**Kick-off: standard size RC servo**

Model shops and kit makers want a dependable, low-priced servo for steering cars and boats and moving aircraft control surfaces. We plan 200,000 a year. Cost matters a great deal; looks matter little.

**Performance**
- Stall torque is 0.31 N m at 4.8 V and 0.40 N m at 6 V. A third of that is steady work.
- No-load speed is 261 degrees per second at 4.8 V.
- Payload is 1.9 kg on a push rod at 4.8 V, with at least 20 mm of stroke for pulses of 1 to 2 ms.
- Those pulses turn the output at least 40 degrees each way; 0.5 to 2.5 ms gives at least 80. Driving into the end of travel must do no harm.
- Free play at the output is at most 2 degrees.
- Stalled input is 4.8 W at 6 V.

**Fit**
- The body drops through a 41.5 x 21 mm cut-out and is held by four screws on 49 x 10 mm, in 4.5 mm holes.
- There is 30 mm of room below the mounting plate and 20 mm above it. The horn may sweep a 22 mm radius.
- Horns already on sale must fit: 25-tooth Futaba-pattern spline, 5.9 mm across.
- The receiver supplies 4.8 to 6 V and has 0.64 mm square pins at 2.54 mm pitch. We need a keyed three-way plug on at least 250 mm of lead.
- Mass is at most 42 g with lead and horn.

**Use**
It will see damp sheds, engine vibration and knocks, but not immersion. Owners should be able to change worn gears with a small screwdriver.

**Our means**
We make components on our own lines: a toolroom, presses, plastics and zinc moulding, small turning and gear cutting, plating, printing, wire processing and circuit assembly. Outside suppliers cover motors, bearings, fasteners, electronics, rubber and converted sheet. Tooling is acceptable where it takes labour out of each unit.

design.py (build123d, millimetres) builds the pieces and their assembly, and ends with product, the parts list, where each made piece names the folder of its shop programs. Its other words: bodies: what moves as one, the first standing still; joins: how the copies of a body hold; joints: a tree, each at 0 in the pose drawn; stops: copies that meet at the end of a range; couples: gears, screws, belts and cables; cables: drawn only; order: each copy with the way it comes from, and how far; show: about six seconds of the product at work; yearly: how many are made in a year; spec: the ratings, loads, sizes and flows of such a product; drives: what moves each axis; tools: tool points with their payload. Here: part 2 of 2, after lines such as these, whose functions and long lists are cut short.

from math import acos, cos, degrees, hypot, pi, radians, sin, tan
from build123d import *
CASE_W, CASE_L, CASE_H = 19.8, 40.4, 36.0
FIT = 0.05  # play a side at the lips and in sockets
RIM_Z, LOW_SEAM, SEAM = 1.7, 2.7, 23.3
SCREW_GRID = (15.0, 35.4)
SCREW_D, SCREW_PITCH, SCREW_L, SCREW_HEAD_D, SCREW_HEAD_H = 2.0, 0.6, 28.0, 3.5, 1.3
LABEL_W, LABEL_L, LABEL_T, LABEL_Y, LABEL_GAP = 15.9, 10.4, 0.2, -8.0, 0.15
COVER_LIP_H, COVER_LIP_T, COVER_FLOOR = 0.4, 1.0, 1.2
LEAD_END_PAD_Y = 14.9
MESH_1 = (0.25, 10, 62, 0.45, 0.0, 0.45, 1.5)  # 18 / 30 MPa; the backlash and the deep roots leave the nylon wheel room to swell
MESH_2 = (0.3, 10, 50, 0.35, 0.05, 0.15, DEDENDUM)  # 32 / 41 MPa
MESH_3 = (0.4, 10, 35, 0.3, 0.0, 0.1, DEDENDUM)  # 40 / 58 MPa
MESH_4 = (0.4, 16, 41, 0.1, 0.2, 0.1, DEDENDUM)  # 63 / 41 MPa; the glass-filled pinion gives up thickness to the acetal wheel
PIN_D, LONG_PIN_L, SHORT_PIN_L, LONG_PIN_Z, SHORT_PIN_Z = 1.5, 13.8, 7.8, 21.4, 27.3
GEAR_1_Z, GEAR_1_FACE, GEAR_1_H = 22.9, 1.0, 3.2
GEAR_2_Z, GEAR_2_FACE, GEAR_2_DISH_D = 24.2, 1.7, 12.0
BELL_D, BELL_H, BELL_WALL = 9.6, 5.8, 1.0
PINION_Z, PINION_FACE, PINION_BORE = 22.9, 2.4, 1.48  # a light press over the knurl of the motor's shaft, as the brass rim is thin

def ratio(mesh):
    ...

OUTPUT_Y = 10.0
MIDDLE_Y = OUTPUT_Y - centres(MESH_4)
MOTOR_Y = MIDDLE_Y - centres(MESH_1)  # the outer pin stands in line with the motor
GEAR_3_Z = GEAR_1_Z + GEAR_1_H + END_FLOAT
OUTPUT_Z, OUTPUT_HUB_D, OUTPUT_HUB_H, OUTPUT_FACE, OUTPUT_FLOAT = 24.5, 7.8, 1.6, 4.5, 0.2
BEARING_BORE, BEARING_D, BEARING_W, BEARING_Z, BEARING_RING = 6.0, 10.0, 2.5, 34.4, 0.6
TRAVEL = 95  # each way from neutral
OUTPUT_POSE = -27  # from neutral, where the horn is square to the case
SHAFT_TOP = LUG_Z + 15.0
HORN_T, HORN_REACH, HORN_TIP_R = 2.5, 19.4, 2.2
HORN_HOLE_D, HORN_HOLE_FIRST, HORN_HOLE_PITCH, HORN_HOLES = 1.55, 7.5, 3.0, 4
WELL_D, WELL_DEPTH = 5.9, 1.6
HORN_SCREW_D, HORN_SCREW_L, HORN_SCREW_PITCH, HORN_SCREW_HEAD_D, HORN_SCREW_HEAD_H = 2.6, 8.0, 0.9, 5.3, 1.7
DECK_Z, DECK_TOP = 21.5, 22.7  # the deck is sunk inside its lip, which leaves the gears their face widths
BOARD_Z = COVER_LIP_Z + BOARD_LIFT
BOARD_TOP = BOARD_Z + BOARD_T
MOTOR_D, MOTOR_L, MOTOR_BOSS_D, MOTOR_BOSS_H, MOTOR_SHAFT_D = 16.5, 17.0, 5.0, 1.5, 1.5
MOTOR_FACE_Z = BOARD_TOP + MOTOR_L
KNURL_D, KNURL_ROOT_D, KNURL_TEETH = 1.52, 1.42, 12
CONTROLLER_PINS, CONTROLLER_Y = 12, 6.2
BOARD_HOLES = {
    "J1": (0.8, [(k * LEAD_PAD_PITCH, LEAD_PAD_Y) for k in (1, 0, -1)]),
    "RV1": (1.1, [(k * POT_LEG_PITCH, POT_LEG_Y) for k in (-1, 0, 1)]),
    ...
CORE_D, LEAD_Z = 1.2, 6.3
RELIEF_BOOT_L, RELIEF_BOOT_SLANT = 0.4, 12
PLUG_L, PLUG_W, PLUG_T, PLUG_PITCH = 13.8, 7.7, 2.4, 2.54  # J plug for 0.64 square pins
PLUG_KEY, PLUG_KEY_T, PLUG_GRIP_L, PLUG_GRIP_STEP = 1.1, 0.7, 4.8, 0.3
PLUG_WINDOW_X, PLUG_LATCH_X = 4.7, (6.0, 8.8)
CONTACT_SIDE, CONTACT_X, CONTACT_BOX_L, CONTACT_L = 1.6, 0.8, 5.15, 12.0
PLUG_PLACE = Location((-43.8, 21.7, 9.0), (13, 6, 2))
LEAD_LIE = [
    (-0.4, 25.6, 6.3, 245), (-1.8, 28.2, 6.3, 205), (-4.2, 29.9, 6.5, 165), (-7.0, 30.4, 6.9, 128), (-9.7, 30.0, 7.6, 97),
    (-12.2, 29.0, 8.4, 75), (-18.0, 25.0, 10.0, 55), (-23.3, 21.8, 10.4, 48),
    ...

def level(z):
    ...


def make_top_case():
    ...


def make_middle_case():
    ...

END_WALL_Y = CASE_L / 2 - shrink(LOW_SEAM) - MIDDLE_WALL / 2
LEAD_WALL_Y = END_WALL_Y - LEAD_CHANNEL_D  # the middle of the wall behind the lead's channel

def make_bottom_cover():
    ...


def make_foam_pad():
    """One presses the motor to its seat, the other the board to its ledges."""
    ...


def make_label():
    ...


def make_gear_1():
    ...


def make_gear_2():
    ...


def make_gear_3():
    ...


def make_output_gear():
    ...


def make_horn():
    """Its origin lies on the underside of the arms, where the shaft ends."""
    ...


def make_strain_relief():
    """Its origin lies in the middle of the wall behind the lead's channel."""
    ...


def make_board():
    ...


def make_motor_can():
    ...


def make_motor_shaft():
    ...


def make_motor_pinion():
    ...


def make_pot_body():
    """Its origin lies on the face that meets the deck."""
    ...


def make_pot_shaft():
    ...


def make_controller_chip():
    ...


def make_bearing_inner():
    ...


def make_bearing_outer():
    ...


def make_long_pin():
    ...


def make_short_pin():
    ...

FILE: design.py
def tapping_screw(d, length, head_d, head_h, rim_h):
    """Domed head with a cross recess; the origin is under the head."""
    with BuildPart() as screw:
        with BuildSketch(Plane.XZ):
            with BuildLine():
                Polyline((0.25 * head_d, head_h), (0, head_h), (0, -length), (0.1 * d, -length), (d / 2, 0.8 * d - length), (d / 2, 0), (head_d / 2, 0), (head_d / 2, rim_h))
                RadiusArc((head_d / 2, rim_h), (0.25 * head_d, head_h), -head_d / 2)
            make_face()
        revolve(axis=Axis.Z)
        for plane in (Plane.XZ, Plane.YZ):
            with BuildSketch(plane):
                Polygon((-0.1 * d, 0.3), (0.1 * d, 0.3), (0.5 * d, head_h), (-0.5 * d, head_h), align=None)
            extrude(amount=0.12 * d, both=True, mode=Mode.SUBTRACT)
    return screw.part


def make_case_screw():
    return tapping_screw(SCREW_D, SCREW_L, SCREW_HEAD_D, SCREW_HEAD_H, 0.7)


def make_horn_screw():
    return tapping_screw(HORN_SCREW_D, HORN_SCREW_L, HORN_SCREW_HEAD_D, HORN_SCREW_HEAD_H, 0.9)


CONTACT_ZS = [k * PLUG_PITCH for k in (1, 0, -1)]  # ground, supply, signal
FROM_NOSE = (Align.MIN, Align.CENTER, Align.CENTER)


def make_plug_housing():
    """From its nose along +x; the latches face -y and the key runs along the signal side."""
    face, edge, room = -PLUG_T / 2, -PLUG_W / 2, CONTACT_SIDE + FIT
    with BuildPart() as plug:
        Box(PLUG_L, PLUG_T, PLUG_W, align=FROM_NOSE)
        with Locations((PLUG_L - PLUG_GRIP_L, PLUG_GRIP_STEP / 2, 0)):
            Box(PLUG_GRIP_L, PLUG_T + PLUG_GRIP_STEP, PLUG_W, align=FROM_NOSE)
        with BuildSketch(Plane.XZ.offset(-face)):
            key, nib = edge - PLUG_KEY, PLUG_L - 1.5
            Polygon((0, edge), (PLUG_KEY, key), (nib, key), (nib, key - 0.5), (PLUG_L, key - 0.5), (PLUG_L, edge), align=None)
        extrude(amount=-PLUG_KEY_T)
        for z in CONTACT_ZS:
            with Locations((CONTACT_X, 0, z)):
                Box(PLUG_L, room, room, align=FROM_NOSE, mode=Mode.SUBTRACT)
            with BuildSketch(Plane.YZ), Locations((0, z)):
                Rectangle(1.7, 1.9)
            extrude(amount=CONTACT_X, taper=30, mode=Mode.SUBTRACT)
            with BuildSketch(level(z)):
                Polygon((PLUG_LATCH_X[0], -room / 2), (PLUG_LATCH_X[0] + 1.5, -room / 2), (PLUG_LATCH_X[0], 0.35 - room / 2), align=None)
            extrude(amount=0.5, both=True)
        with BuildSketch(Plane.XZ.offset(-face)):
            with Locations((PLUG_WINDOW_X, 0)):
                Rectangle(PLUG_LATCH_X[0] - PLUG_WINDOW_X, 2 * PLUG_PITCH + room, align=(Align.MIN, Align.CENTER))
            with Locations((PLUG_LATCH_X[0], 0)):
                Rectangle(PLUG_LATCH_X[1] - PLUG_LATCH_X[0], 2 * PLUG_PITCH + room, align=(Align.MIN, Align.CENTER))
                with GridLocations(0, PLUG_PITCH, 1, 3):
                    Rectangle(PLUG_LATCH_X[1] - PLUG_LATCH_X[0], 1.0, align=(Align.MIN, Align.CENTER), mode=Mode.SUBTRACT)
        extrude(amount=-PLUG_T / 3, mode=Mode.SUBTRACT)
    return plug.part


def make_contact():
    """A socket box at the front, a crimp barrel behind."""
    barrel_x = CONTACT_L - 4.0
    with BuildPart() as contact:
        Box(CONTACT_BOX_L, CONTACT_SIDE, CONTACT_SIDE, align=FROM_NOSE)
        Box(CONTACT_BOX_L - 0.2, 0.64, 0.64, align=FROM_NOSE, mode=Mode.SUBTRACT)
        with Locations((CONTACT_BOX_L, 0.3, 0)):
            Box(barrel_x - CONTACT_BOX_L, 0.8, 1.0, align=FROM_NOSE)
        with BuildSketch(Plane.YZ.offset(barrel_x)):
            Circle(CONTACT_SIDE / 2 - FIT)
            Circle(CORE_D / 2, mode=Mode.SUBTRACT)
        extrude(amount=CONTACT_L - barrel_x)
    return contact.part


def pinion_angle(mesh, wheel_angle, toward):
    """The angle at which a pinion meshes with its wheel; it lies in the direction `toward` from the wheel."""
    return toward + 180 - (180 - mesh[2] * (toward - wheel_angle)) / mesh[1]


GEAR_3_ANGLE = pinion_angle(MESH_4, OUTPUT_POSE, -90)
GEAR_2_ANGLE = pinion_angle(MESH_3, GEAR_3_ANGLE, -90)
GEAR_1_ANGLE = pinion_angle(MESH_2, GEAR_2_ANGLE, 90)
MOTOR_ANGLE = pinion_angle(MESH_1, GEAR_1_ANGLE, -90)
HORN_SEAT_Z = SHAFT_TOP + HORN_T - WELL_DEPTH


def headings(points):
    """The direction of a line at each of its inner points."""
    return [((here - before).normalized() + (after - here).normalized()).normalized() for before, here, after in zip(points, points[1:], points[2:])]


def lead_core(k):
    """The way of one core from its pad to its contact: k is -1 for ground, 0 for supply, 1 for signal."""
    plug_way = (PLUG_PLACE * Location((-1, 0, 0))).position - PLUG_PLACE.position
    in_plug = [(PLUG_PLACE * Location((x, 0, -k * PLUG_PITCH))).position for x in (PLUG_L + 0.5, CONTACT_X + CONTACT_L - 3.5)]
    stops = [(Vector(*BOARD_HOLES["J1"][1][k + 1], BOARD_TOP + 0.4), Vector(0, 0.65, 0.76))]
    stops += [(Vector(-k * CORE_D, y, LEAD_Z), Vector(0, 1, 0)) for y in (LEAD_WALL_Y - 1.5, LEAD_WALL_Y + RELIEF_BOOT_L + 0.6)]
    middle = [Vector(0, END_WALL_Y + 3, LEAD_Z), *(Vector(p[:3]) for p in LEAD_LIE), (PLUG_PLACE * Location((PLUG_L, 0, 0))).position]
    core = [stops[-1][0]]
    for here, way, (*_, lean) in zip(middle[1:], headings(middle), LEAD_LIE):
        right = way.cross(Vector(0, 0, 1)).normalized()
        core.append(here + (way.cross(right) * cos(radians(lean)) + right * sin(radians(lean))) * k * CORE_D)
    stops += zip(core[1:], headings([*core, in_plug[0]]))
    stops += [(point, plug_way) for point in in_plug]
    return [["case", list(point), list(way)] for point, way in stops]


if __name__ == "__main__":
    case_screw, foam_pad, contact = make_case_screw(), make_foam_pad(), make_contact()
    assembly = Compound(children=[
        Location((0, 0, 0)) * make_middle_case(),  # Middle case-1
        Location((0, 0, 0)) * make_top_case(),  # Top case-1
        Location((0, 0, 0)) * make_bottom_cover(),  # Bottom cover-1
        *[Location((p.position.X, p.position.Y, RIM_Z), (180, 0, 0)) * case_screw for p in GridLocations(*SCREW_GRID, 2, 2)],  # Case screw
        *[Location((0, y, COVER_FLOOR)) * foam_pad for y in (MOTOR_Y, LEAD_END_PAD_Y)],  # Foam pad
        Location((0, LABEL_Y, CASE_H - LABEL_T)) * make_label(),  # Label-1
        Location((0, LEAD_WALL_Y, LEAD_Z)) * make_strain_relief(),  # Strain relief-1
        Location((0, 0, BOARD_Z)) * make_board(),  # Board-1
        Location((0, CONTROLLER_Y, BOARD_TOP)) * make_controller_chip(),  # Controller chip-1
        Location((0, MOTOR_Y, BOARD_TOP)) * make_motor_can(),  # Motor can-1
        Location((0, MOTOR_Y, BOARD_TOP)) * make_motor_shaft(),  # Motor shaft-1
        Location((0, MOTOR_Y, PINION_Z), MOTOR_ANGLE) * make_motor_pinion(),  # Motor pinion-1
        Location((0, OUTPUT_Y, DECK_Z)) * make_pot_body(),  # Potentiometer body-1
        Location((0, OUTPUT_Y, DECK_Z), OUTPUT_POSE) * make_pot_shaft(),  # Potentiometer shaft-1
        Location((0, MIDDLE_Y, LONG_PIN_Z)) * make_long_pin(),  # Long pin-1
        Location((0, MOTOR_Y, SHORT_PIN_Z)) * make_short_pin(),  # Short pin-1
        Location((0, MIDDLE_Y, GEAR_1_Z), GEAR_1_ANGLE) * make_gear_1(),  # First gear-1
        Location((0, MOTOR_Y, GEAR_2_Z), GEAR_2_ANGLE) * make_gear_2(),  # Second gear-1
        Location((0, MIDDLE_Y, GEAR_3_Z), GEAR_3_ANGLE) * make_gear_3(),  # Third gear-1
        Location((0, OUTPUT_Y, OUTPUT_Z), OUTPUT_POSE) * make_output_gear(),  # Output gear-1
        Location((0, OUTPUT_Y, BEARING_Z)) * make_bearing_inner(),  # Bearing inner ring-1
        Location((0, OUTPUT_Y, BEARING_Z)) * make_bearing_outer(),  # Bearing outer ring-1
        Location((0, OUTPUT_Y, SHAFT_TOP), OUTPUT_POSE) * make_horn(),  # Horn-1
        Location((0, OUTPUT_Y, HORN_SEAT_Z), OUTPUT_POSE + 12) * make_horn_screw(),  # Horn screw-1
        PLUG_PLACE * make_plug_housing(),  # Plug housing-1
        *[PLUG_PLACE * Location((CONTACT_X, 0, z)) * contact for z in CONTACT_ZS],  # Contact
    ])

MOTOR = "brushed DC motor, three poles, 16.5 x 17, knurled shaft 1.5, 12100 rpm at 4.8 V, 2.4 mN m and 0.8 A stalled at 6 V"
POTENTIOMETER = "servo potentiometer 5k, 11 mm square, 220 degrees"
BEARING = "ball bearing MR106 6 x 10 x 2.5"
UP, DOWN = [0, 0, 1], [0, 0, -1]
OUTPUT_RANGE = [-TRAVEL - OUTPUT_POSE, TRAVEL - OUTPUT_POSE]
OUTER_HOLE_R = HORN_HOLE_FIRST + (HORN_HOLES - 1) * HORN_HOLE_PITCH
OUTER_HOLE = [OUTER_HOLE_R * cos(radians(OUTPUT_POSE)), OUTPUT_Y + OUTER_HOLE_R * sin(radians(OUTPUT_POSE)), SHAFT_TOP + HORN_T]

product = {
    "name": "Standard size RC servo",
    "yearly": 200000,
    "pieces": {
        "Middle case": {"folder": "middle_case", "material": "ABS", "finish": "#2e2e30 plastic"},
        "Top case": {"folder": "top_case", "material": "ABS", "finish": "#2e2e30 plastic"},
        "Bottom cover": {"folder": "bottom_cover", "material": "ABS", "finish": "#2e2e30 plastic"},
        "Label": {"folder": "label", "material": "PET", "finish": "#1c1c1c plastic"},
        "Foam pad": {"folder": "foam_pad", "material": "foam", "finish": "black rubber"},
        "Strain relief": {"folder": "strain_relief", "material": "TPE", "finish": "black rubber"},
        "Board": {"folder": "board", "material": "FR4", "finish": "green plastic"},
        "First gear": {"folder": "first_gear", "material": "PA6", "finish": "white plastic"},
        "Second gear": {"folder": "second_gear", "material": "acetal (POM)", "finish": "white plastic"},
        # Glass-filled, as its roots bear about 60 MPa in a stall at 6 V; nylon and acetal alternate along the greased train
        "Third gear": {"folder": "third_gear", "material": "PA6-GF30", "finish": "white plastic"},
        "Output gear": {"folder": "output_gear", "material": "acetal (POM)", "finish": "black plastic"},
        "Horn": {"folder": "horn", "material": "PA6", "finish": "#38383c plastic"},
        "Case screw": {"bought": "pan head tapping screw 2 x 28, head 3.5, cross recess", "material": "steel", "finish": "nickel steel",
                       "threads": [{"male": True, "d": SCREW_D, "pitch": -SCREW_PITCH, "from": [0, 0, -SCREW_L + 8], "to": [0, 0, -SCREW_L]}]},
        "Horn screw": {"bought": "binding head tapping screw 2.6 x 8, cross recess", "material": "steel", "finish": "blackened steel",
                       "threads": [{"male": True, "d": HORN_SCREW_D, "pitch": -HORN_SCREW_PITCH, "from": [0, 0, 0], "to": [0, 0, -HORN_SCREW_L]}]},
        "Long pin": {"bought": f"hardened needle roller DIN 5402 {PIN_D:g} x {LONG_PIN_L:g}", "material": "bearing steel 100Cr6", "finish": "steel"},
        "Short pin": {"bought": f"hardened needle roller DIN 5402 {PIN_D:g} x {SHORT_PIN_L:g}", "material": "bearing steel 100Cr6", "finish": "steel"},
        "Bearing inner ring": {"bought": BEARING, "material": "steel", "finish": "steel", "grams": 0.2},
        "Bearing outer ring": {"bought": BEARING, "material": "steel", "finish": "steel", "grams": 0.35},
        "Motor can": {"bought": MOTOR, "material": "steel", "finish": "zinc steel", "grams": 10.0},
        "Motor shaft": {"bought": MOTOR, "material": "steel", "finish": "steel", "grams": 4.5},
        "Motor pinion": {"bought": f"brass motor pinion, {MESH_1[1]} teeth, module {MESH_1[0]}, shift {MESH_1[3]}, dedendum {MESH_1[6]}, press bore {PINION_BORE} for a {MOTOR_SHAFT_D} shaft knurled to {KNURL_D}", "material": "brass C360", "finish": "brass"},
        "Potentiometer body": {"bought": POTENTIOMETER, "finish": "black plastic", "grams": 1.3},
        "Potentiometer shaft": {"bought": POTENTIOMETER, "finish": "black plastic", "grams": 0.2},
        "Controller chip": {"bought": "BA6688L analog servo controller chip, 12 pins in line", "finish": "black plastic", "grams": 0.5},
        "Plug housing": {"bought": "keyed J plug housing, 3 ways at 2.54", "material": "PA6", "finish": "#38383a plastic", "grams": 0.2},
        "Contact": {"bought": "crimp socket contact for 0.64 square pins, 3 A", "material": "phosphor bronze", "finish": "tin", "grams": 0.06},
    },
    "bodies": {
        "case": ["Middle case-1", "Top case-1", "Bottom cover-1"],
        "output": ["Output gear-1", "Horn-1", "Horn screw-1", "Bearing inner ring-1", "Potentiometer shaft-1"],
        "third gear": ["Third gear-1"],
        "second gear": ["Second gear-1"],
        "first gear": ["First gear-1"],
        "rotor": ["Motor shaft-1", "Motor pinion-1"],
    },
    "joins": [
        ["Motor pinion-1", "Motor shaft-1", "press"],
        ["Bearing inner ring-1", "Output gear-1", "press"],  # a light press; the shoulders of shaft and pocket hold the bearing
        ["Potentiometer body-1", "Middle case-1", "snap"],  # the hooks hold it up; the ribs on the fences keep it from turning
        ["Motor can-1", "Middle case-1", "press"],
        ["Horn-1", "Output gear-1", "press"],
        *[[f"Foam pad-{k}", "Bottom cover-1", "glue"] for k in (1, 2)],
        ["Label-1", "Top case-1", "glue"],
        *[[part, "Board-1", "solder"] for part in ("Motor can-1", "Potentiometer body-1", "Controller chip-1")],
        *[[f"Contact-{k}", "Plug housing-1", "snap"] for k in (1, 2, 3)],
    ],
    "joints": [
        {"name": "output", "type": "hinge", "on": "case", "moves": "output", "at": [0, OUTPUT_Y, BEARING_Z], "axis": UP, "range": OUTPUT_RANGE},
        {"name": "third gear", "type": "hinge", "on": "case", "moves": "third gear", "at": [0, MIDDLE_Y, GEAR_3_Z], "axis": UP},
        {"name": "second gear", "type": "hinge", "on": "case", "moves": "second gear", "at": [0, MOTOR_Y, GEAR_2_Z + BELL_H], "axis": UP},
        {"name": "first gear", "type": "hinge", "on": "case", "moves": "first gear", "at": [0, MIDDLE_Y, GEAR_1_Z], "axis": UP},
        {"name": "rotor", "type": "hinge", "on": "case", "moves": "rotor", "at": [0, MOTOR_Y, MOTOR_FACE_Z], "axis": UP},
    ],
    "stops": [{"joint": "output", "at": end, "between": ["Output gear-1", "Top case-1"]} for end in OUTPUT_RANGE],
    "couples": [
        {"follows": "third gear", "drive": "output", "ratio": -ratio(MESH_4), "between": ["Third gear-1", "Output gear-1"]},
        {"follows": "second gear", "drive": "third gear", "ratio": -ratio(MESH_3), "between": ["Second gear-1", "Third gear-1"]},
        {"follows": "first gear", "drive": "second gear", "ratio": -ratio(MESH_2), "between": ["First gear-1", "Second gear-1"]},
        {"follows": "rotor", "drive": "first gear", "ratio": -ratio(MESH_1), "between": ["Motor pinion-1", "First gear-1"]},
    ],
    # 278:1 at 60 % efficiency. Rated and peak are the stall torques at 4.8 and 6 V, as such servos are sold; steady work takes a third
    "drives": [{"joint": "output", "by": ["Motor can-1", "Motor shaft-1"], "rated": 0.31, "peak": 0.40, "speed": 261, "brake": False}],
    # The payload is the stall force on a push rod in the outer hole at 4.8 V
    "tools": [{"on": "Horn-1", "at": OUTER_HOLE, "payload_kg": 1.9}],
    # One rail: 4.8 to 6 V from the receiver, 8 mA idle and 0.8 A stalled, by the red core to J1.2 and back by the black core from J1.1.
    # Command: pulses by the white core to J1.3 and the controller U1; 1.51 ms is neutral, 1 to 2 ms turn the horn 45 degrees each way, 0.5 to 2.5 ms 90.
    # Motor M1: soldered to the board, in the bridge Q1 to Q4 (4 A), which U1 switches. Potentiometer RV1: soldered to the board, fed and read by U1.
    # No brake and no stop button: when the pulses cease, a resistor on each gate shuts the bridge off.
    # The three cores are one flat ribbon, soldered to the board and crimped into the contacts, which is what holds the plug
    "cables": [{"d": CORE_D, "finish": finish, "through": lead_core(k)} for k, finish in ((-1, "black plastic"), (0, "#d0202a plastic"), (1, "white plastic"))],
    "order": [
        {"put": ["Middle case-1"]},
        # A ram on its back seats the potentiometer, and then the motor, while the case is still open below
        {"put": ["Potentiometer body-1", "Potentiometer shaft-1"], "from": DOWN, "travel": 30},
        {"group": "motor", "steps": [
            {"put": ["Motor can-1", "Motor shaft-1"]},
            {"put": ["Motor pinion-1"], "from": UP, "travel": 6},
        ]},
        {"put": ["@motor"], "from": DOWN, "travel": 26},
        # Gear 1 comes over the lip, moves into the pinion's teeth from the side, in view, and drops onto its boss
        {"put": ["First gear-1"], "path": [[0, 0, 1.5], [0, 0.65, 0], [12, 0, 0], [0, 0, 15]]},
        {"put": ["Long pin-1", "Short pin-1"], "from": UP, "travel": 15},
        {"put": ["Second gear-1"], "from": UP, "travel": 14},
        # The fixture's anvil backs the potentiometer while the output gear is keyed on, with about 15 N
        {"put": ["Output gear-1"], "from": UP, "travel": 14},
        {"put": ["Third gear-1"], "from": UP, "travel": 18},
        {"put": ["Bearing inner ring-1", "Bearing outer ring-1"], "from": UP, "travel": 10},
        {"put": ["Top case-1"], "from": UP, "travel": 22},
        {"group": "amplifier", "steps": [
            {"put": ["Board-1"]},
            {"put": ["Controller chip-1"], "from": UP, "travel": 6},
            # The strain relief comes threaded on the lead, which is soldered to the board here
            {"put": ["Strain relief-1"], "from": [0, 1, 0], "travel": 10},
        ]},
        # The motor's tags and the potentiometer's legs end at the case's mouth; the board goes over them and is soldered where it lies
        {"put": ["@amplifier"], "from": DOWN, "travel": 14},
        {"group": "cover", "steps": [
            {"put": ["Bottom cover-1"]},
            {"put": ["Foam pad-1", "Foam pad-2"], "from": UP, "travel": 8},
        ]},
        {"put": ["@cover"], "from": DOWN, "travel": 8},
        {"put": [f"Case screw-{k}" for k in (1, 2, 3, 4)], "from": DOWN, "travel": 32},
        {"put": ["Label-1"], "from": UP, "travel": 8},
        {"put": ["Horn-1"], "from": UP, "travel": 8},
        {"put": ["Horn screw-1"], "from": UP, "travel": 12},
        {"group": "plug", "steps": [
            {"put": ["Plug housing-1"]},
            {"put": [f"Contact-{k}" for k in (1, 2, 3)], "from": list(Plane(PLUG_PLACE).x_dir), "travel": 15},
        ]},
        {"put": ["@plug"], "from": UP, "travel": 20},
    ],
    "show": [
        {"move": {"output": -OUTPUT_POSE}, "seconds": 0.6},
        {"move": {"output": 45 - OUTPUT_POSE}, "seconds": 0.7},
        {"move": {"output": -45 - OUTPUT_POSE}, "seconds": 1.0},
        {"move": {"output": 90 - OUTPUT_POSE}, "seconds": 1.3},
        {"move": {"output": -90 - OUTPUT_POSE}, "seconds": 1.6},
        {"move": {"output": 0}, "seconds": 0.8},
    ],
    "spec": {
        "grams": 37.2,  # includes about 2.5 g of lead
        "volts": 6,
        "watts": 4.8,
        "loads": [
            {"joint": "output", "newton_metres": 0.40},
            {"on": "Horn-1", "newtons": 24, "at": OUTER_HOLE, "way": [-sin(radians(OUTPUT_POSE)), cos(radians(OUTPUT_POSE)), 0]},
        ],
    },
}
